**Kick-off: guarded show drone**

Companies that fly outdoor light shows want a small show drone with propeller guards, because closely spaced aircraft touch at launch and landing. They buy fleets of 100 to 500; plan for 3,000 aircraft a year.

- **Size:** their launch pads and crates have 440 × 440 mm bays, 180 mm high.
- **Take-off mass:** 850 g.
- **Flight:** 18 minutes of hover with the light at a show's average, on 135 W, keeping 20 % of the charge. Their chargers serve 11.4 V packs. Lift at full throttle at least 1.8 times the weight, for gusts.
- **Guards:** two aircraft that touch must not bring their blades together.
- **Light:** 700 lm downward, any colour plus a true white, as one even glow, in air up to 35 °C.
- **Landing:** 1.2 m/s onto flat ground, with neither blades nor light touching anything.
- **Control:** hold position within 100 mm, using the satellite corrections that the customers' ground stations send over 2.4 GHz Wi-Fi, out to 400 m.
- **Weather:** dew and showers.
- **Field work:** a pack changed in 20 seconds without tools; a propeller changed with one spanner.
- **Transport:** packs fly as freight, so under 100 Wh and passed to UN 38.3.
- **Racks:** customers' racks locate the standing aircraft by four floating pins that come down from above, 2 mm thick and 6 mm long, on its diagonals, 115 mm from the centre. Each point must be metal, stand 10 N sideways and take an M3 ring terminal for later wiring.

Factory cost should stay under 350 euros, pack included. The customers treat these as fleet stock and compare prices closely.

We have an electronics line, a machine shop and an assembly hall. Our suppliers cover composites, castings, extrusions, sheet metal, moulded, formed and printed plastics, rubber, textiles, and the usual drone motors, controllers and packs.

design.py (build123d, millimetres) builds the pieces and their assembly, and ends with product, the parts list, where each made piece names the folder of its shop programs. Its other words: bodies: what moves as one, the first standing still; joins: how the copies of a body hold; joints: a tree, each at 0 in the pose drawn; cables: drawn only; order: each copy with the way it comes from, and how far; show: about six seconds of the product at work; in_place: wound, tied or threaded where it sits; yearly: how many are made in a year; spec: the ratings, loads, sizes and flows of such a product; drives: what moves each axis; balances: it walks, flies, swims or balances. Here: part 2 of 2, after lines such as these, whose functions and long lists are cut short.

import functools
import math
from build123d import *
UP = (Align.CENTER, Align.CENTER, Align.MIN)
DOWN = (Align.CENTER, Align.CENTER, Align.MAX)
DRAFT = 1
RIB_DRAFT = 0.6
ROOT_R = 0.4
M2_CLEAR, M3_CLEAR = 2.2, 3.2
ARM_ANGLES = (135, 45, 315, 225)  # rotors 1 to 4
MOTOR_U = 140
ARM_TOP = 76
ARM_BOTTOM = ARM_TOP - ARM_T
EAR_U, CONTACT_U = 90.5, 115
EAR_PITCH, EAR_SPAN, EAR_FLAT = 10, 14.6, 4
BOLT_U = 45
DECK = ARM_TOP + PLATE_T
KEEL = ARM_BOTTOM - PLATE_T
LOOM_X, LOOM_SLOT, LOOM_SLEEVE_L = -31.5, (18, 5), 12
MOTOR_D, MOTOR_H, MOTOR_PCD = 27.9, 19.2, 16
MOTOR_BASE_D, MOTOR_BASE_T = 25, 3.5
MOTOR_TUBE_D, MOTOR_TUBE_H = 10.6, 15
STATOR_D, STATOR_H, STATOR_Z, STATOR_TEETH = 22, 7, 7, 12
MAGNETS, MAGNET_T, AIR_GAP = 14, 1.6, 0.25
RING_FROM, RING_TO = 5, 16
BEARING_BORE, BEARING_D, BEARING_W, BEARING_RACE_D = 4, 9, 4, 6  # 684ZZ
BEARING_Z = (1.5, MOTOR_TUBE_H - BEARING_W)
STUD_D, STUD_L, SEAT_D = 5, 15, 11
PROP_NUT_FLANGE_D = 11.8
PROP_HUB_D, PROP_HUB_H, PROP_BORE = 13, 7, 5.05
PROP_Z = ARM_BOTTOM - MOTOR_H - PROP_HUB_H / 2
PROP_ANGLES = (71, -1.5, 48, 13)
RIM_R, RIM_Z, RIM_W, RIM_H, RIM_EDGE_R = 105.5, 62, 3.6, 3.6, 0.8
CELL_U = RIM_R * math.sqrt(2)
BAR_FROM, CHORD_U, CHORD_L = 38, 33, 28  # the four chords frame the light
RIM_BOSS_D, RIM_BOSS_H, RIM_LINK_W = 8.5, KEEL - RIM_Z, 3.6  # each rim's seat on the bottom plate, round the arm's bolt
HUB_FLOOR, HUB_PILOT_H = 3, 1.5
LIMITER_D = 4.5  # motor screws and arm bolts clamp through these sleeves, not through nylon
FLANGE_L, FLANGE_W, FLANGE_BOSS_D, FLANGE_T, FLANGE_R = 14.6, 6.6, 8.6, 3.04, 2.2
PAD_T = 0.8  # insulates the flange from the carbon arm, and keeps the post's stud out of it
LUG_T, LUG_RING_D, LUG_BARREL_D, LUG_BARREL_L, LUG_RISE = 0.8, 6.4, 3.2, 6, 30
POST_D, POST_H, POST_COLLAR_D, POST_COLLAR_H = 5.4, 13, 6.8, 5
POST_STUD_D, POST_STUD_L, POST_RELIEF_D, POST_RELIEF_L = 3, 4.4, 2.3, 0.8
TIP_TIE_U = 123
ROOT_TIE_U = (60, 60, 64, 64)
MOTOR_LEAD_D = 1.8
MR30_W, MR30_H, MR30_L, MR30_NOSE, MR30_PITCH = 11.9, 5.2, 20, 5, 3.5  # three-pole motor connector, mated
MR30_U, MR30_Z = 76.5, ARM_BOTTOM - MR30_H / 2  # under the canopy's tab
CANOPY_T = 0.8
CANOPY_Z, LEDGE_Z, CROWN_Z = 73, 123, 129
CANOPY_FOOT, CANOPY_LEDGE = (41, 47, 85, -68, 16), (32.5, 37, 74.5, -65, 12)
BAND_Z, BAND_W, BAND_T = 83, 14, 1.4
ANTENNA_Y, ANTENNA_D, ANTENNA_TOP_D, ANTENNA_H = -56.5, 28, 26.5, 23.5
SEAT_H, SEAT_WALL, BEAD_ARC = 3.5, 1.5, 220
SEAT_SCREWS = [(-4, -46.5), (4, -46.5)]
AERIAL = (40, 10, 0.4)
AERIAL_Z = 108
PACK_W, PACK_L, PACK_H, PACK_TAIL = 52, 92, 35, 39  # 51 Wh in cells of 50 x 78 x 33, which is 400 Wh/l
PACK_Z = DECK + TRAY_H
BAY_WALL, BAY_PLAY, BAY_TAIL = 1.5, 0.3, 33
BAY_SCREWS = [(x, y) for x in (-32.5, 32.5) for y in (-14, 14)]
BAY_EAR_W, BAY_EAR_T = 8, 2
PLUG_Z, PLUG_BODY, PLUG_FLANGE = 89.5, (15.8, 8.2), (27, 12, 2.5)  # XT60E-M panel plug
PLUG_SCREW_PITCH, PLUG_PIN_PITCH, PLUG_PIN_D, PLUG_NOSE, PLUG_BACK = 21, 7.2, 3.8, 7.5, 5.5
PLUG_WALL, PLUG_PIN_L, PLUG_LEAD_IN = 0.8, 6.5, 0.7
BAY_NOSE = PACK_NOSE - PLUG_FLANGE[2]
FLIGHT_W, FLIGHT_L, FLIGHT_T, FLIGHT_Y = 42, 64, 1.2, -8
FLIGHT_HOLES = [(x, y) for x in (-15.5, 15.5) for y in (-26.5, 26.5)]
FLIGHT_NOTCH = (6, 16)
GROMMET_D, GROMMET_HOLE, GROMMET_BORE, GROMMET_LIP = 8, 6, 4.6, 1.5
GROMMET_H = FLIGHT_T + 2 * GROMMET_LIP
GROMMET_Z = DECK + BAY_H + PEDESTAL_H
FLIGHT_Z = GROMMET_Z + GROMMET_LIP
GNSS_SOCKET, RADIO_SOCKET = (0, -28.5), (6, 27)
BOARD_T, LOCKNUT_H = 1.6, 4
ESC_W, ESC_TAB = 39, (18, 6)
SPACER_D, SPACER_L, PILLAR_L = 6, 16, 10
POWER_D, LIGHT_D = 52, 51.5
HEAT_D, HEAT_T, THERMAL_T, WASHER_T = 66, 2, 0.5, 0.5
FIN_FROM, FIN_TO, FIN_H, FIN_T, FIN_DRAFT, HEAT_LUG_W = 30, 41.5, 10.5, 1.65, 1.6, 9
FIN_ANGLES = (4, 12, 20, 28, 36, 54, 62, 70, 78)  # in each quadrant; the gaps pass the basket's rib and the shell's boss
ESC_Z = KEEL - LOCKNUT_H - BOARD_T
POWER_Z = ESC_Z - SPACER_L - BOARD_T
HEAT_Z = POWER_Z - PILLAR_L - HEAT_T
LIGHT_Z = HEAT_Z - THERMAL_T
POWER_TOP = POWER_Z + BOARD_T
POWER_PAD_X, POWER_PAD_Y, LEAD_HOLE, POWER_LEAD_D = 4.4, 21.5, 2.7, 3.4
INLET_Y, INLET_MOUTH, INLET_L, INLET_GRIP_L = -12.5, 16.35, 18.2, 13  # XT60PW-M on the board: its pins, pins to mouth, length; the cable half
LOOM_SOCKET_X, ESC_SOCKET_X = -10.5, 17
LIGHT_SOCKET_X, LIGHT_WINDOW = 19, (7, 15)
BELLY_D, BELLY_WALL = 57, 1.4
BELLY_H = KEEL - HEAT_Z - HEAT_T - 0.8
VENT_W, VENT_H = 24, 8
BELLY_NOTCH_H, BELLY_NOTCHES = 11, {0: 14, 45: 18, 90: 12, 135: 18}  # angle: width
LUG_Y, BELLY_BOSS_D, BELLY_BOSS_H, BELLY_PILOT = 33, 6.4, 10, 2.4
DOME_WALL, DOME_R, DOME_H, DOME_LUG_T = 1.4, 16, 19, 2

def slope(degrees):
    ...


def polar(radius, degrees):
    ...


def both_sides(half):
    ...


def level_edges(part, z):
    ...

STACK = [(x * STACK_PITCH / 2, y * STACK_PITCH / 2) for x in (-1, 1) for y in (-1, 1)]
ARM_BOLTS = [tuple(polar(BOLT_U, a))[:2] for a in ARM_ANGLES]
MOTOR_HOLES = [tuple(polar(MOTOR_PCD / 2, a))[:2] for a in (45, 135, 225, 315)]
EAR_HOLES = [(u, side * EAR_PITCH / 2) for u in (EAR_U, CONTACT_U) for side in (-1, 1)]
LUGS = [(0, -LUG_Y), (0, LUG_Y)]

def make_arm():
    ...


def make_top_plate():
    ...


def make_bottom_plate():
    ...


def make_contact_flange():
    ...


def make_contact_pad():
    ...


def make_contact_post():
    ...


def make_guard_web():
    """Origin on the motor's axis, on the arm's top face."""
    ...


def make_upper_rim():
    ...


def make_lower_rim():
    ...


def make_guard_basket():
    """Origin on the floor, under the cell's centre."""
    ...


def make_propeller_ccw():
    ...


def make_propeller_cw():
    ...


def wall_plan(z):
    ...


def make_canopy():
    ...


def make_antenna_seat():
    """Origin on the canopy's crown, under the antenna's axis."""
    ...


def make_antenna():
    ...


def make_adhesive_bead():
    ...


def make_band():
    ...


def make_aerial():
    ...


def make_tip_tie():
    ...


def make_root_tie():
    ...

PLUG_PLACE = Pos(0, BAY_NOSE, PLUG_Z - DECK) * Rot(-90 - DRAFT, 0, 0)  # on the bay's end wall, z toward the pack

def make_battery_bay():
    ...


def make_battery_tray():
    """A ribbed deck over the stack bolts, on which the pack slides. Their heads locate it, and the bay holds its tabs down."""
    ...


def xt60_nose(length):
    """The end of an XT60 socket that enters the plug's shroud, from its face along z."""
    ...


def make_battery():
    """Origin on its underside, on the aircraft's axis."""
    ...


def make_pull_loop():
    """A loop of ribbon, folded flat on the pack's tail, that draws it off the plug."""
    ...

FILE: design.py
def make_battery_plug():
    with BuildPart() as plug:
        with BuildSketch():
            RectangleRounded(*PLUG_FLANGE[:2], 4)
        extrude(amount=PLUG_FLANGE[2])
        with BuildSketch(Plane.XY.offset(-2.5)):
            RectangleRounded(*PLUG_BODY, 1)
        extrude(amount=2.5 + PLUG_FLANGE[2] + PLUG_NOSE)
        with BuildSketch(Plane.XY.offset(PLUG_FLANGE[2])):
            RectangleRounded(*[size - 2 * PLUG_WALL for size in PLUG_BODY], 0.5)
        extrude(amount=PLUG_NOSE, mode=Mode.SUBTRACT)
        with GridLocations(PLUG_PIN_PITCH, 0, 2, 1):
            Hole(PLUG_PIN_D / 2)
        with GridLocations(PLUG_SCREW_PITCH, 0, 2, 1):
            Hole(1.25)  # M2.5
    return plug.part


def make_plug_contact():
    with BuildPart() as pin:
        Cylinder(PLUG_PIN_D / 2, PLUG_BACK + PLUG_FLANGE[2] + PLUG_PIN_L, align=UP)
        fillet(pin.edges().sort_by(Axis.Z)[-1], 0.8)
    return pin.part


def make_inlet_plug():
    """XT60PW-M, lying on the power board. Origin on the floor of its shroud, z out of the mouth, y up. Its keying corners are left off"""
    with BuildPart() as plug:
        with BuildSketch(Plane.XY.offset(PLUG_NOSE)):
            RectangleRounded(*PLUG_BODY, 1)
        extrude(amount=-INLET_L)
        with BuildSketch():
            RectangleRounded(*[size - 2 * PLUG_WALL for size in PLUG_BODY], 0.5)
        extrude(amount=PLUG_NOSE, mode=Mode.SUBTRACT)
        with GridLocations(PLUG_PIN_PITCH, 0, 2, 1):
            Cylinder(PLUG_PIN_D / 2, PLUG_PIN_L, align=UP)
            with Locations(Pos(0, 0, PLUG_NOSE - INLET_MOUTH) * Rot(90, 0, 0)):
                Cylinder(LEAD_HOLE / 2 - 0.05, PLUG_BODY[1] / 2 + BOARD_T + 1, align=UP)
        fillet(level_edges(plug, PLUG_PIN_L), 0.8)
    return plug.part


def make_inlet_socket():
    """The XT60 cable socket on the bay's leads."""
    with BuildPart() as socket:
        add(xt60_nose(PLUG_NOSE))
        with BuildSketch(Plane.XY.offset(PLUG_NOSE)):
            RectangleRounded(*PLUG_BODY, 1)
        extrude(amount=INLET_GRIP_L)
    return socket.part


# ---------------------------------------------------------------- boards and light

def make_flight_board():
    with BuildPart() as board:
        with BuildSketch() as outline:
            Rectangle(FLIGHT_W, FLIGHT_L)
            fillet(outline.vertices(), 5)
            with Locations((-FLIGHT_W / 2, -FLIGHT_Y)):  # the loom dives through this notch
                RectangleRounded(2 * FLIGHT_NOTCH[0], FLIGHT_NOTCH[1], 1, mode=Mode.SUBTRACT)
        extrude(amount=FLIGHT_T)
        with Locations(*FLIGHT_HOLES):
            Hole(GROMMET_HOLE / 2)
    return board.part


def stack_disc(diameter, thickness):
    with BuildPart() as disc:
        Cylinder(diameter / 2, thickness, align=UP)
        with Locations(*STACK):
            Hole(M3_CLEAR / 2)
    return disc.part


def make_power_board():
    with BuildPart() as board:
        add(stack_disc(POWER_D, BOARD_T))
        for x, y in ((PLUG_PIN_PITCH / 2, INLET_Y), (POWER_PAD_X, POWER_PAD_Y)):  # plated, for the inlet plug and the 14 AWG links
            with Locations((-x, y), (x, y)):
                Hole(LEAD_HOLE / 2)
    return board.part


def make_light_board():
    return stack_disc(LIGHT_D, BOARD_T)


def light_window():
    """Room for the upright socket on the light board's back."""
    with BuildSketch() as window:
        with Locations((LIGHT_SOCKET_X, 0)):
            RectangleRounded(*LIGHT_WINDOW, 2)
    return window.sketch


def make_thermal_pad():
    with BuildPart() as pad:
        add(stack_disc(LIGHT_D + 2, THERMAL_T))
        extrude(light_window(), amount=THERMAL_T, mode=Mode.SUBTRACT)
    return pad.part


def lugged_disc(diameter):
    with BuildSketch() as outline:
        Circle(diameter / 2)
        SlotCenterToCenter(2 * LUG_Y, BELLY_BOSS_D + 2.6, rotation=90)
        fillet(outline.vertices().filter_by(lambda v: abs(v.Y) > 1 and math.hypot(v.X, v.Y) < diameter / 2 + 0.01), 2)
    return outline.sketch


def make_heat_plate():
    """The light's sink. Its fins stand outside the belly shell, open above and below, in the air that the rotors draw past the body."""
    with BuildPart() as fin:
        with BuildSketch():
            with Locations(((FIN_FROM + FIN_TO) / 2, 0)):
                SlotOverall(FIN_TO - FIN_FROM, FIN_T)
        extrude(amount=FIN_H, taper=FIN_DRAFT)
    with BuildPart() as root:
        with Locations((FIN_FROM - 1, 0)):
            Box(FIN_TO, 2 * FIN_T, HEAT_T, align=(Align.MIN, Align.CENTER, Align.MIN))
        add(fin.part)
        fillet(level_edges(root, HEAT_T).filter_by(lambda e: fin.part.distance_to(e @ 0.5) < 0.01), 2 * ROOT_R)
        Cone(HEAT_D / 2 - 0.1, HEAT_D / 2 - 1, FIN_H, align=UP, mode=Mode.INTERSECT)
        add(fin.part)
    with BuildPart() as plate:
        Cone(HEAT_D / 2, HEAT_D / 2 - HEAT_T * slope(2 * FIN_DRAFT), HEAT_T, align=UP)
        with BuildSketch():
            RectangleRounded(HEAT_LUG_W, 2 * FIN_TO, 0.6)
        extrude(amount=HEAT_T, taper=2 * FIN_DRAFT)
        with Locations(*[Rot(0, 0, half + side * angle) for half in (0, 180) for side in (-1, 1) for angle in FIN_ANGLES]):
            add(root.part)
        extrude(light_window(), amount=HEAT_T, mode=Mode.SUBTRACT)
        with Locations(*STACK, *LUGS):
            Hole(M3_CLEAR / 2 + 0.1)
    return plate.part


def belly_room():
    with BuildPart() as room:
        Cone(BELLY_D / 2 - BELLY_WALL + BELLY_H * slope(RIB_DRAFT), BELLY_D / 2 - BELLY_WALL, BELLY_H, align=UP)
    return room.part


def belly_vents():
    """Four windows that face the propellers, and let air cross the heat plate."""
    with BuildPart() as vents:
        for angle in ARM_ANGLES[:2]:
            with BuildSketch(Plane.XZ.rotated((0, 0, angle))) as window:
                Polygon(*both_sides([(VENT_W / 2 + 0.5, 0), (VENT_W / 2, VENT_H)]), align=None)
                fillet(window.vertices().group_by(Axis.Y)[-1], 2)
            extrude(amount=BELLY_D / 2 + 3, both=True)
    return vents.part


def make_belly_shell():
    """Origin on the heat plate. The notches pass the leads and the cooling air."""
    with BuildPart() as shell:
        Cone(BELLY_D / 2 + BELLY_H * slope(RIB_DRAFT), BELLY_D / 2, BELLY_H, align=UP)
        with Locations(*LUGS):
            Cone(BELLY_BOSS_D / 2 + 0.15, BELLY_BOSS_D / 2, BELLY_BOSS_H, align=UP)
        with BuildSketch():
            Rectangle(2, 2 * LUG_Y)
        extrude(amount=BELLY_BOSS_H - 1, taper=DRAFT)
        add(belly_room(), mode=Mode.SUBTRACT)
        add(belly_vents(), mode=Mode.SUBTRACT)
        for angle, width in BELLY_NOTCHES.items():
            with BuildSketch(Plane.XZ.rotated((0, 0, angle))) as notch:
                Polygon(*both_sides([(width / 2, BELLY_H - BELLY_NOTCH_H), (width / 2 + 0.7, BELLY_H + 1)]), align=None)
                fillet(notch.vertices().group_by(Axis.Y)[0], 2)
            extrude(amount=BELLY_D, both=True, mode=Mode.SUBTRACT)
        with BuildSketch(Plane.XZ):  # the inlet plug looks out here
            Polygon(*both_sides([(PLUG_BODY[0] / 2 + 0.3, PILLAR_L + BOARD_T - 0.4), (PLUG_BODY[0] / 2 + 0.7, BELLY_H + 1)]), align=None)
        extrude(amount=BELLY_D, mode=Mode.SUBTRACT)
        with Locations(*LUGS):
            Cone(BELLY_PILOT / 2 - 0.08, BELLY_PILOT / 2, BELLY_BOSS_H, align=UP, mode=Mode.SUBTRACT)
    return shell.part


def dome(inset):
    radius, high = BELLY_D / 2 - 0.2 - inset, DOME_H - inset
    with BuildPart() as solid:
        Cone(radius, radius - high * slope(2 * DRAFT), high, align=UP)
        fillet(solid.edges().sort_by(Axis.Z)[-1], DOME_R - inset)
    return solid.part


def make_diffuser():
    with BuildPart() as diffuser:
        add(dome(0))
        extrude(lugged_disc(BELLY_D), amount=DOME_LUG_T)
        add(dome(DOME_WALL), mode=Mode.SUBTRACT)
        with Locations(*LUGS):
            Hole(M3_CLEAR / 2)
    return diffuser.part


def make_speed_controller():
    with BuildPart() as esc:
        with BuildSketch():
            RectangleRounded(ESC_W, ESC_W, 4)
            with Locations((0, ESC_W / 2)):
                RectangleRounded(ESC_TAB[0], 2 * ESC_TAB[1] - 2, 2)
        extrude(amount=BOARD_T)
        with Locations((0, 0, BOARD_T)):
            with GridLocations(5.6, 5.2, 6, 4):  # 24 transistors
                Box(3.3, 3.3, 1, align=UP)
        with GridLocations(13, 13, 2, 2):  # four controllers
            Box(5, 5, 1, align=DOWN)
        with Locations((ESC_SOCKET_X, 0)):  # side-entry signal socket, its mouth outward
            Box(4.2, 8, 2.9, align=DOWN)
        with Locations(*STACK):
            Hole(M3_CLEAR / 2)
    return esc.part


def make_loom_sleeve():
    """Round sleeving, as it lies squeezed in the top plate's slot; it keeps the loom off the edges of both plates."""
    with BuildPart() as tube:
        with BuildSketch():
            SlotOverall(*LOOM_SLOT, rotation=90)
            offset(amount=-0.5, mode=Mode.SUBTRACT)
        extrude(amount=LOOM_SLEEVE_L)
    return tube.part


def motor_connector(way):
    """Half of an MR30 pair, from the mating face along x: the socket (-1) or the plug (1). One chamfered corner keys it."""
    with BuildPart() as half:
        with BuildSketch(Plane.YZ):
            RectangleRounded(MR30_W, MR30_H, 1.5)
        extrude(amount=way * MR30_L / 2)
        with BuildSketch(Plane.YZ) as nose:
            Rectangle(MR30_W - 1.6, MR30_H - 1.6)
            chamfer(nose.vertices().sort_by(lambda v: v.X + v.Y)[0], 1.2)
        extrude(amount=-MR30_NOSE, mode=Mode.ADD if way > 0 else Mode.SUBTRACT)
    return half.part


def make_motor_socket():
    return motor_connector(-1)


def make_motor_plug():
    return motor_connector(1)


def make_grommet():
    with BuildPart() as grommet:
        with Locations((0, 0, 0), (0, 0, GROMMET_H - GROMMET_LIP)):
            Cylinder(GROMMET_D / 2, GROMMET_LIP, align=UP)
        fillet(grommet.edges().filter_by(GeomType.CIRCLE), 0.4)
        Cylinder(GROMMET_HOLE / 2, GROMMET_H, align=UP)
        Hole(GROMMET_BORE / 2)
    return grommet.part


# ---------------------------------------------------------------- motor, with its mounting face on z = 0

def sleeve(outside, bore, length):
    with BuildPart() as ring:
        Cylinder(outside / 2, length, align=UP)
        Hole(bore / 2)
    return ring.part


def make_motor_base():
    with BuildPart() as base:
        with BuildSketch():
            Circle(MOTOR_BASE_D / 2)
            with PolarLocations(MOTOR_BASE_D / 2, 4):  # air ways; the leads leave by the inboard one
                Circle(4.2, mode=Mode.SUBTRACT)
        extrude(amount=MOTOR_BASE_T)
        Cylinder(MOTOR_TUBE_D / 2, MOTOR_TUBE_H, align=UP)
        Hole(BEARING_D / 2 - 0.7)
        with Locations((0, 0, BEARING_Z[0] - BEARING_W), (0, 0, BEARING_Z[1])):
            Cylinder(BEARING_D / 2, 2 * BEARING_W, align=UP, mode=Mode.SUBTRACT)
        with Locations(*MOTOR_HOLES):
            Hole(1.5)  # M3
    return base.part


def make_motor_stator():
    with BuildPart() as stator:
        with BuildSketch(Plane.XY.offset(STATOR_Z)):
            Circle(STATOR_D / 2)
            Circle(STATOR_D / 2 - 0.7, mode=Mode.SUBTRACT)
            with PolarLocations(STATOR_D / 2, STATOR_TEETH, 180 / STATOR_TEETH):
                Rectangle(3, 1.4, mode=Mode.SUBTRACT)
            with PolarLocations(8.3, STATOR_TEETH):
                Rectangle(4.6, 1.6)
            Circle(MOTOR_TUBE_D / 2 + 1.2)
            Circle(MOTOR_TUBE_D / 2, mode=Mode.SUBTRACT)
        extrude(amount=STATOR_H)
        for tooth in range(STATOR_TEETH):  # coils
            with BuildSketch(Plane.YZ.rotated((0, 0, tooth * 360 / STATOR_TEETH)).offset(6.8)):
                with Locations((0, STATOR_Z + STATOR_H / 2)):
                    SlotOverall(STATOR_H + 3, 3.4, rotation=90)
            extrude(amount=3.2)
    return stator.part


def make_motor_magnets():
    """The steel flux ring with its fourteen magnets."""
    bore = STATOR_D / 2 + AIR_GAP
    with BuildPart() as ring:
        with BuildSketch(Plane.XY.offset(RING_FROM)):
            Circle(MOTOR_D / 2)
            Circle(bore + MAGNET_T, mode=Mode.SUBTRACT)
        extrude(amount=RING_TO - RING_FROM)
        with BuildSketch(Plane.XY.offset(STATOR_Z - 0.5)):
            with PolarLocations(bore + MAGNET_T / 2, MAGNETS):
                Rectangle(MAGNET_T + 0.6, 4.2)
            Circle(bore, mode=Mode.SUBTRACT)
        extrude(amount=STATOR_H + 1)
    return ring.part


def make_motor_bell():
    with BuildPart() as bell:
        with Locations((0, 0, RING_TO)):
            Cylinder(MOTOR_D / 2, 2, align=UP)
            chamfer(bell.edges().sort_by(Axis.Z)[-1], 1)
        with BuildSketch(Plane.XY.offset(RING_TO)) as windows:  # six spokes
            Circle(MOTOR_D / 2 - 2)
            Circle(SEAT_D / 2 + 0.5, mode=Mode.SUBTRACT)
            with PolarLocations(0, 3):
                Rectangle(MOTOR_D, 1.8, mode=Mode.SUBTRACT)
            fillet(windows.vertices(), 1)
        extrude(amount=2, mode=Mode.SUBTRACT)
        with BuildSketch(Plane.XZ):  # retaining screw, shaft, shoulder, seat and stud
            collar, tip = BEARING_RACE_D / 2 - 0.3, MOTOR_H + STUD_L
            Polygon((0, 0.4), (collar, 0.4), (collar, BEARING_Z[0]), (BEARING_BORE / 2, BEARING_Z[0]), (BEARING_BORE / 2, MOTOR_TUBE_H),
                    (collar, MOTOR_TUBE_H), (collar, RING_TO), (SEAT_D / 2, RING_TO), (SEAT_D / 2, MOTOR_H), (STUD_D / 2, MOTOR_H),
                    (STUD_D / 2, tip - 0.5), (STUD_D / 2 - 0.5, tip), (0, tip), align=None)
        revolve(axis=Axis.Z)
    return bell.part


def make_bearing_outer():
    return sleeve(BEARING_D, BEARING_RACE_D + 0.1, BEARING_W)


def make_bearing_inner():
    return sleeve(BEARING_RACE_D, BEARING_BORE, BEARING_W)


# ---------------------------------------------------------------- standard parts

def screw(d, length, head_d, head_h, edge, key=None, point=0):
    """A screw with a rounded head, and a hexagon socket of size key or else a cross recess."""
    with BuildPart() as part:
        Cylinder(head_d / 2, head_h, align=UP)
        fillet(part.edges().sort_by(Axis.Z)[-1], edge)
        Cylinder(d / 2, length - point, align=DOWN)
        if point:
            with Locations((0, 0, -length)):
                Cone(d / 10, d / 2, point, align=UP)
        else:
            chamfer(part.edges().sort_by(Axis.Z)[0], 0.12 * d)
        with BuildSketch(Plane.XY.offset(head_h)):
            if key:
                RegularPolygon(key / 2, 6, major_radius=False)
            else:
                Rectangle(d, d / 4)
                Rectangle(d / 4, d)
        extrude(amount=-0.6 * head_h, mode=Mode.SUBTRACT)
    return part.part


def button_screw(length):
    return screw(3, length, 5.7, 1.65, 1.4, key=2)  # ISO 7380 M3


def nut(d, flats, high, collar=0):
    with BuildPart() as part:
        with BuildSketch():
            RegularPolygon(flats / 2, 6, major_radius=False)
        extrude(amount=high)
        if collar:
            Cylinder(0.47 * flats, high + collar, align=UP)
            fillet(part.edges().sort_by(Axis.Z)[-1], collar / 2)
        Hole(d / 2)
    return part.part


def make_propeller_nut():
    with BuildPart() as part:
        add(nut(STUD_D, 8, 4.5, 1.5))
        add(sleeve(PROP_NUT_FLANGE_D, STUD_D, 1))
    return part.part


def make_ring_terminal():
    """Its barrel points to -x and is bent up."""
    neck = Plane(Pos(-POST_COLLAR_D / 2 - 0.4, 0, LUG_T / 2) * Rot(0, LUG_RISE - 90, 0))
    with BuildPart() as lug:
        with BuildSketch():
            Circle(LUG_RING_D / 2)
            Rectangle(POST_COLLAR_D / 2 + 0.7, LUG_BARREL_D + 1, align=(Align.MAX, Align.CENTER))
        extrude(amount=LUG_T)
        Hole(M3_CLEAR / 2)
        with BuildSketch(neck):
            Ellipse(LUG_BARREL_D / 2 + 0.4, LUG_T / 2, rotation=90)
        with BuildSketch(neck.offset(2.4)):
            Ellipse(LUG_BARREL_D / 2, LUG_BARREL_D / 2 - 0.1, rotation=90)
        loft()
        with BuildSketch(neck.offset(2.3)):
            Circle(LUG_BARREL_D / 2 + 0.05)
            Circle(LUG_BARREL_D / 2 - 0.6, mode=Mode.SUBTRACT)
        extrude(amount=LUG_BARREL_L)
    return lug.part


# ---------------------------------------------------------------- assembly

FLIP = Rot(180, 0, 0)
ARMS = [Rot(0, 0, angle) for angle in ARM_ANGLES]
HUBS = [arm * Pos(MOTOR_U, 0, ARM_TOP) for arm in ARMS]
MOTORS = [arm * Pos(MOTOR_U, 0, ARM_BOTTOM) * FLIP for arm in ARMS]
PROPS = [Pos(polar(MOTOR_U, a)) * Pos(0, 0, PROP_Z) * Rot(0, 0, turn) for a, turn in zip(ARM_ANGLES, PROP_ANGLES)]
CELLS = [arm * Pos(CELL_U, 0, 0) for arm in ARMS]
CONTACTS = [arm * Pos(CONTACT_U, 0, ARM_TOP + PAD_T) for arm in ARMS]
MOUNTS = [Pos(x, y + FLIGHT_Y, GROMMET_Z) for x, y in FLIGHT_HOLES]
PLUG = Pos(0, 0, DECK) * PLUG_PLACE
INLET = Pos(0, INLET_Y - INLET_MOUTH + PLUG_NOSE, POWER_TOP + PLUG_BODY[1] / 2) * Rot(90, 0, 0)
WALL_LEAN = math.degrees(math.atan((CANOPY_FOOT[0] - CANOPY_LEDGE[0]) / (LEDGE_Z - CANOPY_Z)))
AERIAL_X = wall_plan(AERIAL_Z)[0] - CANOPY_T
TIP_TIE_TURNS, ROOT_TIE_TURNS = (0, 0, 180, 0), (0, 0, 180, 180)  # the side on which each head lies

if __name__ == "__main__":
    arm, web, basket = make_arm(), make_guard_web(), make_guard_basket()
    upper_rim, lower_rim = make_upper_rim(), make_lower_rim()
    propeller_cw, propeller_ccw = make_propeller_cw(), make_propeller_ccw()
    flange, post, terminal = make_contact_flange(), make_contact_post(), make_ring_terminal()
    contact_pad = make_contact_pad()
    motor_base, stator, magnets, bell = make_motor_base(), make_motor_stator(), make_motor_magnets(), make_motor_bell()
    outer_ring, inner_ring, plug_contact = make_bearing_outer(), make_bearing_inner(), make_plug_contact()
    motor_socket, motor_plug = make_motor_socket(), make_motor_plug()
    tip_tie, root_tie, grommet = make_tip_tie(), make_root_tie(), make_grommet()
    stack_bolt, arm_bolt, motor_screw, light_screw, bay_screw = (button_screw(length) for length in (35, 22, 10, 8, 8))
    nylon_screw, flange_screw = screw(3, 10, 5.6, 2.4, 1.2), screw(2, 8, 4, 1.6, 0.8)
    seat_screw, plug_screw = screw(2, 6, 4, 1.6, 0.8), screw(2.5, 4, 4.7, 1.4, 1.2, key=1.5)
    board_screw, dome_screw = screw(2.2, 6.5, 4.2, 1.8, 0.7, point=1.8), screw(2.9, 13, 5.5, 2.4, 1, point=2.3)
    locknut, propeller_nut, seat_nut = nut(3, 5.5, 2.4, 1.6), make_propeller_nut(), nut(2, 4, 1.6, 0.6)
    board_washer, seat_washer, washer = sleeve(6, 2.7, WASHER_T), sleeve(5, 2.2, 0.3), sleeve(7, 3.2, WASHER_T)
    spacer, pillar = sleeve(SPACER_D, M3_CLEAR, SPACER_L), nut(3, 5.5, PILLAR_L)
    limiter, rim_limiter = (sleeve(LIMITER_D, M3_CLEAR, length) for length in (HUB_FLOOR, RIM_BOSS_H))
    assembly = Compound(children=[
        Pos(0, 0, ARM_TOP) * make_top_plate(),  # Top plate-1
        Pos(0, 0, KEEL) * make_bottom_plate(),  # Bottom plate-1
        *[at * Pos(0, 0, ARM_BOTTOM) * arm for at in ARMS],  # Arm
        *[Pos(x, y, DECK) * stack_bolt for x, y in STACK],  # Stack bolt
        *[Pos(x, y, DECK) * arm_bolt for x, y in ARM_BOLTS],  # Arm bolt
        *[Pos(x, y, z) * FLIP * locknut for bolts, z in ((STACK, KEEL), (ARM_BOLTS, RIM_Z - WASHER_T), (BAY_SCREWS, ARM_TOP)) for x, y in bolts],  # Locknut
        *[at * Pos(0, 0, -PAD_T) * contact_pad for at in CONTACTS],  # Contact pad
        *[at * flange for at in CONTACTS],  # Contact flange
        *[at * Pos(u, v, ARM_BOTTOM) * FLIP * flange_screw for at in ARMS for u, v in EAR_HOLES[2:]],  # Flange screw
        *[at * Pos(0, 0, FLANGE_T) * terminal for at in CONTACTS],  # Ring terminal
        *[at * Pos(0, 0, FLANGE_T + LUG_T) * post for at in CONTACTS],  # Contact post
        *[at * motor_base for at in MOTORS],  # Motor base
        *[at * stator for at in MOTORS],  # Motor stator
        *[at * magnets for at in MOTORS],  # Motor magnets
        *[at * bell for at in MOTORS],  # Motor bell
        *[at * Pos(0, 0, z) * outer_ring for at in MOTORS for z in BEARING_Z],  # Motor bearing outer
        *[at * Pos(0, 0, z) * inner_ring for at in MOTORS for z in BEARING_Z],  # Motor bearing inner
        *[at * Pos(MR30_U, 0, MR30_Z) * motor_socket for at in ARMS],  # Lead socket
        *[at * Pos(MR30_U, 0, MR30_Z) * motor_plug for at in ARMS],  # Lead plug
        Pos(LOOM_X, 0, KEEL - 0.5) * make_loom_sleeve(),  # Loom sleeve-1
        *[at * propeller_cw for at in PROPS[0::2]],  # Propeller CW
        *[at * propeller_ccw for at in PROPS[1::2]],  # Propeller CCW
        *[at * Pos(0, 0, MOTOR_H + PROP_HUB_H) * propeller_nut for at in MOTORS],  # Propeller nut
        *[at * web for at in HUBS],  # Guard web
        *[at * Pos(x, y) * limiter for at in HUBS for x, y in MOTOR_HOLES[1::2]],  # Compression limiter
        *[at * Pos(x, y, HUB_FLOOR) * motor_screw for at in HUBS for x, y in MOTOR_HOLES[1::2]],  # Motor screw
        *[at * Pos(x, y, HUB_FLOOR) * nylon_screw for at in HUBS for x, y in MOTOR_HOLES[0::2]],  # Guard screw
        *[at * Pos(0, 0, RIM_Z) * upper_rim for at in CELLS[0::2]],  # Upper rim
        *[at * Pos(0, 0, RIM_Z) * lower_rim for at in CELLS[1::2]],  # Lower rim
        *[Pos(x, y, RIM_Z) * FLIP * washer for x, y in ARM_BOLTS],  # Rim washer
        *[Pos(x, y, RIM_Z) * rim_limiter for x, y in ARM_BOLTS],  # Rim limiter
        *[at * basket for at in CELLS],  # Guard basket
        Pos(0, 0, ESC_Z) * make_speed_controller(),  # Speed controller-1
        *[Pos(x, y, ESC_Z - SPACER_L) * spacer for x, y in STACK],  # Spacer
        Pos(0, 0, POWER_Z) * make_power_board(),  # Power board-1
        INLET * make_inlet_plug(),  # Inlet plug-1
        INLET * make_inlet_socket(),  # Inlet socket-1
        *[Pos(x, y, POWER_Z - PILLAR_L) * pillar for x, y in STACK],  # Threaded spacer
        Pos(0, 0, HEAT_Z + HEAT_T) * make_belly_shell(),  # Belly shell-1
        Pos(0, 0, HEAT_Z) * make_heat_plate(),  # Heat plate-1
        Pos(0, 0, LIGHT_Z) * make_thermal_pad(),  # Thermal pad-1
        Pos(0, 0, LIGHT_Z) * FLIP * make_light_board(),  # LED board-1
        *[Pos(x, y, LIGHT_Z - BOARD_T) * FLIP * washer for x, y in STACK],  # LED board washer
        *[Pos(x, y, LIGHT_Z - BOARD_T - WASHER_T) * FLIP * light_screw for x, y in STACK],  # LED board screw
        Pos(0, 0, HEAT_Z) * FLIP * make_diffuser(),  # Diffuser-1
        *[Pos(x, y, HEAT_Z - DOME_LUG_T) * FLIP * dome_screw for x, y in LUGS],  # Diffuser screw
        Pos(0, 0, DECK) * make_battery_tray(),  # Battery tray-1
        Pos(0, 0, DECK) * make_battery_bay(),  # Battery bay-1
        *[Pos(x, y, DECK + BAY_EAR_T) * bay_screw for x, y in BAY_SCREWS],  # Bay screw
        PLUG * make_battery_plug(),  # Battery plug-1
        *[PLUG * Pos(side * PLUG_PIN_PITCH / 2, 0, -PLUG_BACK) * plug_contact for side in (-1, 1)],  # Plug contact
        *[PLUG * Pos(side * PLUG_SCREW_PITCH / 2, 0, -BAY_WALL) * FLIP * plug_screw for side in (-1, 1)],  # Plug screw
        Pos(0, 0, PACK_Z) * make_battery(),  # Battery-1
        Pos(0, PACK_TAIL, BAND_Z + BAND_W + 0.5) * make_pull_loop(),  # Pull loop-1
        Pos(0, FLIGHT_Y, FLIGHT_Z) * make_flight_board(),  # Flight board-1
        *[at * grommet for at in MOUNTS],  # Grommet
        *[at * Pos(0, 0, GROMMET_H) * board_washer for at in MOUNTS],  # Flight board washer
        *[at * Pos(0, 0, GROMMET_H + WASHER_T) * board_screw for at in MOUNTS],  # Flight board screw
        Pos(0, 0, CANOPY_Z) * make_canopy(),  # Canopy-1
        Pos(AERIAL_X, 0, AERIAL_Z) * Rot(0, -90 - WALL_LEAN, 90) * make_aerial(),  # Radio aerial-1
        Pos(0, ANTENNA_Y, CROWN_Z) * make_antenna_seat(),  # Antenna seat-1

        *[Pos(x, y, CROWN_Z + SEAT_WALL) * seat_screw for x, y in SEAT_SCREWS],  # Seat screw
        *[Pos(x, y, CROWN_Z - CANOPY_T) * FLIP * seat_washer for x, y in SEAT_SCREWS],  # Seat washer
        *[Pos(x, y, CROWN_Z - CANOPY_T - 0.3) * FLIP * seat_nut for x, y in SEAT_SCREWS],  # Seat nut
        Pos(0, ANTENNA_Y, CROWN_Z + SEAT_H) * make_antenna(),  # Antenna-1
        Pos(0, ANTENNA_Y, CROWN_Z + SEAT_H) * make_adhesive_bead(),  # Adhesive bead-1
        Pos(0, 0, BAND_Z) * make_band(),  # Elastic band-1
        *[at * Pos(TIP_TIE_U, 0, ARM_TOP) * Rot(0, 0, turn) * tip_tie for at, turn in zip(ARMS, TIP_TIE_TURNS)],  # Tip tie
        *[at * Pos(u, 0, ARM_TOP) * Rot(0, 0, turn) * root_tie for at, u, turn in zip(ARMS, ROOT_TIE_U, ROOT_TIE_TURNS)],  # Root tie
    ])


# ---------------------------------------------------------------- product

ROTORS = (1, 2, 3, 4)
RIMS = ("Upper rim-1", "Lower rim-1", "Upper rim-2", "Lower rim-2")
MOTOR = "brushless outrunner motor 2207, 1500 KV, propeller shaft M5 x 15, 11.4 V 25 A"
MR30 = "MR30 keyed three-pole connector pair, 15 A, 30 A peak"
PACK = "hard-case high-voltage lithium polymer battery pack 3S 11.4 V 4500 mAh 15 C, with protection, thermistor and power button, XT60 socket"
PROPELLER = "balanced two-blade propeller 7 x 4.2, bore 5"
XT60 = "XT60E-M panel plug, 60 A"
ABOVE, BELOW = [0, 0, 1], [0, 0, -1]


def made(folder, material, finish, **more):
    return {"folder": folder, "material": material, "finish": finish, **more}


def bought(name, material, finish, grams, **more):
    return {"bought": name, "material": material, "finish": finish, "grams": grams, **more}


def thread(male, d, at, z0, z1):
    return {"male": male, "d": d, "pitch": {2: 0.4, 2.5: 0.45, 3: 0.5, 5: 0.8}[d], "from": [*at, z0], "to": [*at, z1]}


def copies(piece, count=4):
    return [f"{piece}-{n + 1}" for n in range(count)]


def put(names, way, travel=40):
    return {"put": names if isinstance(names, list) else [names], "from": way, "travel": travel}


def motor_parts(n):
    rings = [f"Motor bearing {ring}-{2 * n - k}" for ring in ("outer", "inner") for k in (1, 0)]
    return [f"Motor {part}-{n}" for part in ("base", "stator", "magnets", "bell")] + rings


def cable(d, finish, *stations, turn=0):
    """A cable through (point, direction) stations on the frame."""
    turned = lambda v: [round(c, 3) for c in Vector(v).rotate(Axis.Z, turn)]
    return {"d": d, "finish": finish, "through": [["frame", turned(at), turned(Vector(way).normalized())] for at, way in stations]}


def motor_lead(angle, lane):
    """From the motor, under the arm and through the tip tie, to its plug."""
    v, z, inward = lane * MOTOR_LEAD_D, ARM_BOTTOM - 1, (-1, 0, 0)
    return cable(MOTOR_LEAD_D, "black rubber", ((MOTOR_U - 8.8, v, ARM_BOTTOM - 5.2), (-0.3, 0, 1)), ((MOTOR_U - 15, v, z), inward),
                 ((CONTACT_U - 12, v, z), inward), ((MR30_U + MR30_L / 2, lane * MR30_PITCH, MR30_Z), inward), turn=angle)


def controller_lead(angle, lane, aside, pad_u):
    """From the socket through the root tie, then round the rim's boss to the speed controller."""
    v, low, inward = lane * (MR30_PITCH - 0.5), KEEL - 1.2, (-1, 0, 0)
    return cable(MOTOR_LEAD_D, "black rubber", ((MR30_U - MR30_L / 2, lane * MR30_PITCH, MR30_Z), inward), ((BOLT_U + 15, v, MR30_Z), inward),
                 ((BOLT_U + 8, (v + aside) / 2, low), (-9, aside - v, 0)), ((BOLT_U + 1, aside, low), inward),
                 ((CHORD_U - 2, aside, low), inward), ((pad_u, aside, ESC_Z + BOARD_T + MOTOR_LEAD_D / 2), inward), turn=angle)


def battery_lead(side, colour, aside):
    """From the side of a solder cup of the bay's plug, down past the rims' bar and under it to the inlet socket. Both leads pass on one side of the bar."""
    x, y, rear = side * PLUG_PIN_PITCH / 2, BAY_NOSE - PLUG_BACK + 1, INLET_Y - INLET_MOUTH - INLET_GRIP_L
    return cable(POWER_LEAD_D, colour, ((x, y, PLUG_Z - PLUG_PIN_D / 2), BELOW), ((aside, y + 1, RIM_Z), (-0.1, 0.6, -1)),
                 ((x, rear, INLET.position.Z), (-0.4, 1, 0)))


FLIGHT_TOP = FLIGHT_Z + FLIGHT_T
NOSE_GAP_Y, SIDE_GAP_X = BAY_NOSE - 4.5, PACK_W / 2 + 4.5  # between bay and canopy, where the aerials' leads hang in loops
CORE_D = 0.8  # 28 AWG, one core to each 1 A contact of a JST SH plug
MAIN_CORES = ((CORE_D, "red rubber", -6), (CORE_D, "black rubber", -5), (2.8, "grey rubber", 1))  # 5 V, ground, eleven 32 AWG signals in a sleeve
LIGHT_CORES = (("red rubber", 3.5), ("grey rubber", 0), ("black rubber", -3.5))  # flat: two cores of 11.4 V, five signals, two of ground

product = {
    "name": "Caged light-show quadcopter",
    "yearly": 3000,
    "pieces": {
        # Plates and arms are cut from woven sheet with one fibre direction along each arm
        "Top plate": made("top_plate", "carbon fibre sheet", "black plastic"),
        "Bottom plate": made("bottom_plate", "carbon fibre sheet", "black plastic"),
        "Arm": made("arm", "carbon fibre sheet", "black plastic"),
        "Contact pad": made("contact_pad", "FR4", "black plastic"),
        "Contact flange": made("contact_flange", "aluminium 6061-T6", "aluminium",
                               threads=[thread(False, d, (0, y), FLANGE_T, 0) for d, y in ((2, -EAR_PITCH / 2), (3, 0), (2, EAR_PITCH / 2))]),
        "Contact post": made("contact_post", "aluminium 6061-T6", "aluminium", threads=[thread(True, 3, (0, 0), -POST_RELIEF_L, -POST_STUD_L)]),
        "Guard web": made("guard_web", "PA6-GF30", "black plastic"),
        "Upper rim": made("upper_rim", "PA6", "black plastic"),
        "Lower rim": made("lower_rim", "PA6", "black plastic"),
        "Guard basket": made("guard_basket", "PA6-GF30", "black plastic"),
        "Canopy": made("canopy", "ABS", "#0c0d10 plastic"),
        "Antenna seat": made("antenna_seat", "ASA", "#d9cb9a plastic"),
        "Battery bay": made("battery_bay", "PC-ABS V0", "black plastic"),
        "Battery tray": made("battery_tray", "PP V0", "dark grey plastic"),
        "Belly shell": made("belly_shell", "PC", "black plastic"),
        "Heat plate": made("heat_plate", "aluminium A380", "black paint"),
        "Thermal pad": made("thermal_pad", "silicone", "grey rubber"),
        "Diffuser": made("diffuser", "PC", "opal white plastic"),
        "Flight board": made("flight_board", "FR4", "green plastic"),
        "Power board": made("power_board", "FR4", "green plastic"),
        "LED board": made("led_board", "FR4", "white plastic"),
        "Propeller CW": bought(f"{PROPELLER}, clockwise", "PC", "#08071a plastic", 4.5),
        "Propeller CCW": bought(f"{PROPELLER}, anticlockwise", "PC", "#08071a plastic", 4.5),
        "Propeller nut": bought("flanged nylon-insert propeller locknut M5, 6 high", "aluminium 7075", "black anodised", 0.7,
                                threads=[thread(False, STUD_D, (0, 0), 0, 6)]),
        "Motor base": bought(MOTOR, "aluminium 7075", "black anodised", 3.8, threads=[thread(False, 3, at, 0, MOTOR_BASE_T) for at in MOTOR_HOLES]),
        "Motor stator": bought(MOTOR, "copper on silicon steel", "copper", 12.2),
        "Motor magnets": bought(MOTOR, "steel and neodymium", "#77797c paint", 10.5),
        "Motor bell": bought(MOTOR, "aluminium and steel", "grey anodised", 4.5, threads=[thread(True, STUD_D, (0, 0), MOTOR_H, MOTOR_H + STUD_L)]),
        "Motor bearing outer": bought(MOTOR, "bearing steel 100Cr6", "steel", 0.7),
        "Motor bearing inner": bought(MOTOR, "bearing steel 100Cr6", "steel", 0.3),
        "Speed controller": bought("four-channel brushless speed controller 4 x 30 A, 11.4 V, 30.5 mm stack, conformally coated", "FR4", "#16305c plastic", 12),
        "Battery": bought(PACK, "lithium polymer cells in a plastic case", "#1b1c20 plastic", 305),  # built to this outline by a pack maker
        "Pull loop": bought(PACK, "polyester fabric", "black fabric", 0.2),
        "Battery plug": bought(XT60, "pa66", "#e0b020 plastic", 2.2,
                               threads=[thread(False, 2.5, (side * PLUG_SCREW_PITCH / 2, 0), 0, PLUG_FLANGE[2]) for side in (-1, 1)]),
        "Inlet plug": bought("XT60PW-M keyed board plug, 60 A", "pa66", "#e0b020 plastic", 3.7),
        "Inlet socket": bought("XT60H-F keyed cable socket with sheath, 60 A", "pa66", "#e0b020 plastic", 3.8),
        "Lead socket": bought(MR30, "pa66", "black plastic", 1),
        "Lead plug": bought(MR30, "pa66", "black plastic", 1),
        "Loom sleeve": bought("silicone sleeving, 13 outside, wall 0.5, cut 12 long", "silicone", "black rubber", 0.3),
        "Plug contact": bought(XT60, "brass", "brass", 1.4),
        "Antenna": bought("active helical RTK antenna L1, 3.3 V, with U.FL lead", "ABS", "#181b21 plastic", 14),
        "Radio aerial": bought("self-adhesive film aerial 2.4 GHz, 40 x 10, with U.FL lead", "PET", "black plastic", 0.6),
        "Adhesive bead": bought("black polyurethane adhesive sealant", "polyurethane rubber", "black rubber", 0.2),
        "Elastic band": bought("endless elastic webbing band, 14 mm, with non-slip backing", "elastic fabric", "black fabric", 4, flexible=True),
        "Tip tie": bought("cable tie 2.5 x 100, nylon, 80 N", "pa66", "#b9bcc0 plastic", 0.15, flexible=True),
        "Root tie": bought("cable tie 2.5 x 160, nylon, 80 N", "pa66", "#b9bcc0 plastic", 0.2, flexible=True),
        "Ring terminal": bought("bare ring terminal 1.5 mm2, M3", "copper", "tin", 0.6),
        "Grommet": bought("silicone damping grommet for a 6 mm hole, 1.2 mm panel", "silicone", "#2850c0 rubber", 0.13),
        "Compression limiter": bought("knurled compression limiter for M3, 4.5 x 3", "brass", "nickel", 0.2),
        "Rim limiter": bought("knurled compression limiter for M3, 4.5 x 8.5", "brass", "nickel", 0.55),
        "Spacer": bought("aluminium round spacer M3 x 16, plain, outside 6", "aluminium", "plain aluminium", 0.87),
        "Threaded spacer": bought("aluminium hexagon spacer M3 x 10, threaded, 5.5 across flats", "aluminium", "plain aluminium", 0.55,
                                  threads=[thread(False, 3, (0, 0), 0, PILLAR_L)]),
        "Guard screw": bought("nylon pan head screw M3 x 10, cross recess", "pa66", "#9fadc0 plastic", 0.14, threads=[thread(True, 3, (0, 0), 0, -10)]),
        # Steel machine screws without a locknut, the stack bolts' ends and the posts' studs carry a nylon locking patch; drawn plain
        "Stack bolt": {"bought": "ISO7380 M3x35"},
        "Arm bolt": {"bought": "ISO7380 M3x22"},
        "Motor screw": {"bought": "ISO7380 M3x10", "finish": "stainless steel"},
        "LED board screw": {"bought": "ISO7380 M3x8"},
        "Bay screw": {"bought": "ISO7380 M3x8"},
        "Plug screw": {"bought": "ISO7380 M2.5x4"},
        "Flange screw": bought("nylon pan head screw M2 x 8, cross recess", "pa66", "#9fadc0 plastic", 0.05, threads=[thread(True, 2, (0, 0), 0, -8)]),
        "Seat screw": {"bought": "ISO7045 M2x6"},
        "Flight board screw": {"bought": "TAPPING 2.2x6.5", "finish": "stainless steel"},  # A4, like its washer: the compass is near
        "Diffuser screw": {"bought": "TAPPING 2.9x13"},
        "Locknut": {"bought": "ISO10511 M3"},
        "Rim washer": {"bought": "ISO7089 M3"},
        "Seat nut": {"bought": "ISO10511 M2"},
        "Seat washer": {"bought": "ISO7089 M2"},
        "Flight board washer": {"bought": "ISO7089 M2.5", "finish": "stainless steel"},
        "LED board washer": {"bought": "NYLON M3"},
    },
    "bodies": {"frame": ["Top plate-1"], **{
        f"rotor {n}": [f"Motor bell-{n}", f"Motor magnets-{n}", f"Motor bearing inner-{2 * n - 1}", f"Motor bearing inner-{2 * n}",
                       f"Propeller {'CW' if n % 2 else 'CCW'}-{(n + 1) // 2}", f"Propeller nut-{n}"] for n in ROTORS}},
    "joins": [
        *[[f"Compression limiter-{2 * n - k}", f"Guard web-{n}", "press"] for n in ROTORS for k in (1, 0)],
        *[[f"Rim limiter-{n}", rim, "press"] for n, rim in zip(ROTORS, RIMS)],
        *[[rim, f"Guard web-{n}", "snap"] for n, rim in zip(ROTORS, RIMS)],
        *[[f"Guard basket-{n}", rim, "snap"] for n, rim in zip(ROTORS, RIMS)],
        *[[lower, upper, "snap"] for lower in RIMS[1::2] for upper in RIMS[0::2]],
        *[[f"{tie} tie-{n}", f"Arm-{n}", "tie"] for tie in ("Tip", "Root") for n in ROTORS],
        *[[name, "Canopy-1", "tie"] for name in copies("Root tie")],
        *[[f"Lead socket-{n}", f"Arm-{n}", "glue"] for n in ROTORS],  # double-sided tape, with the root tie round its leads
        ["Loom sleeve-1", "Top plate-1", "press"],  # it springs out against the slot
        *[[name, "Flight board-1", "snap"] for name in copies("Grommet")],  # its soft lip is squeezed through the hole
        ["Battery-1", "Battery tray-1", "snap"],
        ["Inlet plug-1", "Power board-1", "solder"],
        ["Inlet socket-1", "Inlet plug-1", "press"],  # the split pins spring against their sockets; drawn plain
        ["Elastic band-1", "Canopy-1", "tie"],  # held by its own tension, with no knot
        ["Pull loop-1", "Battery-1", "glue"],  # it comes with the pack, its ends shut in the case
        ["Antenna-1", "Antenna seat-1", "glue"],
        *[["Adhesive bead-1", name, "glue"] for name in ("Antenna-1", "Antenna seat-1")],
        ["Radio aerial-1", "Canopy-1", "glue"],
    ],
    "joints": [{"name": f"rotor {n}", "type": "hinge", "on": "frame", "moves": f"rotor {n}", "at": list(at.position),
                "axis": BELOW if n % 2 else ABOVE} for n, at in zip(ROTORS, MOTORS)],
    # 1500 rpm/V is 0.0064 N m/A: 8.7 A steady and 13.5 A at full throttle, where the propeller turns at 13,000 rpm
    "drives": [{"joint": f"rotor {n}", "by": [f"Motor stator-{n}", f"Motor magnets-{n}"], "rated": 0.05, "peak": 0.08,
                "speed": 13000 * 6, "brake": False} for n in ROTORS],
    "balances": True,
    # Rails
    #   11.4 V, 56 A peak: battery with its protection and switch, the bay's XT60, two 14 AWG leads, the inlet XT60, planes of the power board,
    #     two 14 AWG links to the speed controller
    #   11.4 V, 1.3 A, fused: power board, two contacts a pole of the light loom, four constant-current drivers on the LED board
    #   5 V, 0.5 A, fused: converter on the power board, main loom, flight board; 3.3 V, 0.5 A: regulator on the flight board
    # Motors 1 to 4: channels 1 to 4 of the speed controller (30 A each), three 20 AWG leads and an MR30 pair each; no brakes or encoders
    # Throttle and light signals: flight board, main loom, power board, then the controller's loom and the light loom
    # Sensors: inertial unit, barometer, compass and RTK receiver on the flight board; volts and amperes by the main loom; aerials by coax;
    #   the LED board's thermistor by light loom and main loom: the flight board dims the light above 75 C, and from the flight home on
    # Start: the flight board's gate blocks the throttle signals at power-up and after landing, until the ground station opens it
    # Stop: the ground station disarms by radio; the power button on the pack's tail cuts every rail
    "cables": [
        *[motor_lead(angle, lane) for angle in ARM_ANGLES for lane in (-1, 0, 1)],
        *[controller_lead(angle, *lead) for angle in ARM_ANGLES for lead in ((-1, -6, 20), (0, 6, 20), (1, 7.9, 17))],
        battery_lead(-1, "red rubber", 6), battery_lead(1, "black rubber", 10),
        *[cable(POWER_LEAD_D, colour, ((x, POWER_PAD_Y, POWER_TOP), ABOVE), ((x, POWER_PAD_Y, ESC_Z), ABOVE))
          for x, colour in ((POWER_PAD_X, "red rubber"), (-POWER_PAD_X, "black rubber"))],
        *[cable(d, colour, ((LOOM_SOCKET_X - 2, y, FLIGHT_TOP + 1.6), (-1, 0, 0)), ((LOOM_X + 7, y, FLIGHT_TOP - 1.4), (-1, 0, -0.45)),
                ((LOOM_X, y, FLIGHT_TOP - 11.5), BELOW), ((LOOM_X, y + 1, KEEL + 1), BELOW), ((LOOM_X + 4, y + 1, KEEL - 9), (1, 0, -1.2)),
                ((LOOM_SOCKET_X - 2, y, POWER_TOP + 1.6), (1, 0, 0))) for d, colour, y in MAIN_CORES],
        cable(CORE_D, "grey rubber", ((ESC_SOCKET_X + 2.1, 0, ESC_Z - 1.5), (1, 0, 0)),  # controller's loom: six cores, flat
              ((ESC_SOCKET_X + 9, 0, ESC_Z - SPACER_L / 2), BELOW), ((ESC_SOCKET_X + 2, 0, POWER_TOP + 1.6), (-1, 0, 0))),
        # The light loom's bight lets the LED board hang 25 mm under the heat plate while it is plugged
        *[cable(CORE_D, colour, ((LOOM_SOCKET_X - 5, y, POWER_Z - 1.5), (1, 0, 0)), ((-7 - y / 3, 9, POWER_Z - 3), (0, 1, 0)),
                ((0, 21 + y / 3, POWER_Z - 5), (1, 0, 0)), ((7 + y / 3, 9, POWER_Z - 3), (0, -1, 0)),
                ((LIGHT_SOCKET_X - 4.5, y, POWER_Z - 3), (1, 0, -0.2)), ((LIGHT_SOCKET_X, y, LIGHT_Z + 2.5), BELOW)) for colour, y in LIGHT_CORES],
        # Both coaxial leads are long enough to be plugged with the canopy held 100 mm up
        cable(1.1, "black rubber", ((0, ANTENNA_Y, CROWN_Z + SEAT_H), BELOW), ((0, ANTENNA_Y, LEDGE_Z - 1), BELOW),  # RTK coax
              ((-7, NOSE_GAP_Y - 2, PLUG_Z + 15), BELOW), ((-7, NOSE_GAP_Y - 2, PLUG_Z - 3), BELOW), ((-12.5, NOSE_GAP_Y - 1, PLUG_Z - 8.5), (-1, 0.2, 0)),
              ((-18, NOSE_GAP_Y, PLUG_Z - 3), ABOVE), ((-11, NOSE_GAP_Y, FLIGHT_TOP - 8), ABOVE), ((-10, NOSE_GAP_Y + 6, FLIGHT_TOP - 2), (0.3, 1, 0)),
              ((GNSS_SOCKET[0], GNSS_SOCKET[1] + FLIGHT_Y - 4, FLIGHT_TOP + 1), (0, 1, 0)),
              ((GNSS_SOCKET[0], GNSS_SOCKET[1] + FLIGHT_Y, FLIGHT_TOP + 1), (0, 1, 0))),
        cable(1.1, "black rubber", ((RADIO_SOCKET[0], RADIO_SOCKET[1] + FLIGHT_Y, FLIGHT_TOP + 1.5), (1, -2, 0)),  # radio coax
              ((FLIGHT_W / 2, 12.5, FLIGHT_TOP + 0.9), (1, 0, -0.4)), ((SIDE_GAP_X, 14, FLIGHT_TOP - 10), BELOW),
              ((SIDE_GAP_X + 1, 14, PLUG_Z + 5), BELOW), ((SIDE_GAP_X + 1, 4, PLUG_Z - 5), (0, -1, 0)), ((SIDE_GAP_X + 1, -9, PLUG_Z - 5), (0, -1, 0)),
              ((AERIAL_X - 1, 1 - AERIAL[0] / 2, AERIAL_Z), ABOVE)),
    ],
    "order": [
        {"put": ["Top plate-1"]},
        put(copies("Arm"), BELOW), put("Bottom plate-1", BELOW),
        put(copies("Stack bolt") + copies("Arm bolt"), ABOVE), put(copies("Locknut"), BELOW),
        put(copies("Contact pad"), ABOVE), put(copies("Contact flange"), ABOVE), put(copies("Flange screw", 8), BELOW),
        put(copies("Ring terminal"), ABOVE), put(copies("Contact post"), ABOVE),
        *[put(motor_parts(n), BELOW) for n in ROTORS],
        *[{"group": f"web {n}", "steps": [{"put": [f"Guard web-{n}"]}, put([f"Compression limiter-{2 * n - k}" for k in (1, 0)], ABOVE)]} for n in ROTORS],
        *[put(f"@web {n}", ABOVE) for n in ROTORS], put(copies("Motor screw", 8) + copies("Guard screw", 8), ABOVE),
        # The two boards are linked, wired and varnished on the bench, on four pins; nothing is soldered on the airframe
        {"group": "power", "steps": [{"put": ["Power board-1"]}, put("Inlet plug-1", ABOVE), put(copies("Spacer"), ABOVE), put("Speed controller-1", ABOVE)]},
        put("Loom sleeve-1", ABOVE), put("@power", BELOW), put(copies("Threaded spacer"), BELOW),
        *[put([f"Lead socket-{n}", f"Lead plug-{n}"], BELOW) for n in ROTORS], {"put": copies("Tip tie"), "in_place": "tied"},
        put("Battery tray-1", ABOVE),
        {"group": "bay", "steps": [{"put": ["Battery bay-1"]}, put(["Battery plug-1", *copies("Plug contact", 2)], list(Plane(PLUG).z_dir), 100),
                                   put(copies("Plug screw", 2), list(-Plane(PLUG).z_dir))]},
        put("@bay", ABOVE), put(copies("Bay screw"), ABOVE, 60), put(copies("Locknut", 12)[8:], BELOW),
        {"group": "flight", "steps": [{"put": ["Flight board-1"]}, put(copies("Grommet"), ABOVE)]},
        put("@flight", ABOVE), put(copies("Flight board washer"), ABOVE), put(copies("Flight board screw"), ABOVE),
        *[{"group": f"rim {n}", "steps": [{"put": [rim]}, put(f"Rim limiter-{n}", ABOVE)]} for n, rim in zip(ROTORS, RIMS)],
        *[put(f"@rim {n}", BELOW, 70) for n in ROTORS[0::2] + ROTORS[1::2]],
        put(copies("Rim washer"), BELOW), put(copies("Locknut", 8)[4:], BELOW), put("Inlet socket-1", [0, -1, 0], 12),
        put("Belly shell-1", BELOW), put("Heat plate-1", BELOW), put("Thermal pad-1", BELOW), put("LED board-1", BELOW),
        put(copies("LED board washer"), BELOW), put(copies("LED board screw"), BELOW),
        put("Diffuser-1", BELOW), put(copies("Diffuser screw", 2), BELOW),
        {"group": "canopy", "steps": [
            {"put": ["Canopy-1"]}, put("Antenna seat-1", ABOVE), put(copies("Seat screw", 2), ABOVE),
            put(copies("Seat washer", 2), BELOW, 60), put(copies("Seat nut", 2), BELOW, 60), put("Antenna-1", ABOVE),
            {"put": ["Adhesive bead-1"], "in_place": "poured"}, {"put": ["Radio aerial-1"], "path": [[-10, 0, 0], [0, 0, -50]]}]},
        put("@canopy", ABOVE, 70), {"put": copies("Root tie"), "in_place": "tied"},
        put(copies("Propeller CW", 2) + copies("Propeller CCW", 2), BELOW), put(copies("Propeller nut"), BELOW),
        put(copies("Guard basket"), BELOW, 70),
        put(["Battery-1", "Pull loop-1"], [0, 1, 0], 100),
        {"put": ["Elastic band-1"], "in_place": "wound"},  # it is endless, and is stretched over the canopy
    ],
    "show": [
        {"move": {f"rotor {n}": 360 for n in ROTORS}, "seconds": 1.5},
        {"light": True, "seconds": 0.5},
        {"move": {f"rotor {n}": 3960 for n in ROTORS}, "seconds": 4, "steady": True},
    ],
    "spec": {
        "size": [440, 440, None],
        "grams": 850,
        "volts": 11.4,
        "watts": 135,
        "run_hours": 0.3,
        "loads": [{"on": name, "newtons": 5.8, "way": ABOVE} for name in copies("Motor base")],  # full thrust
    },
}
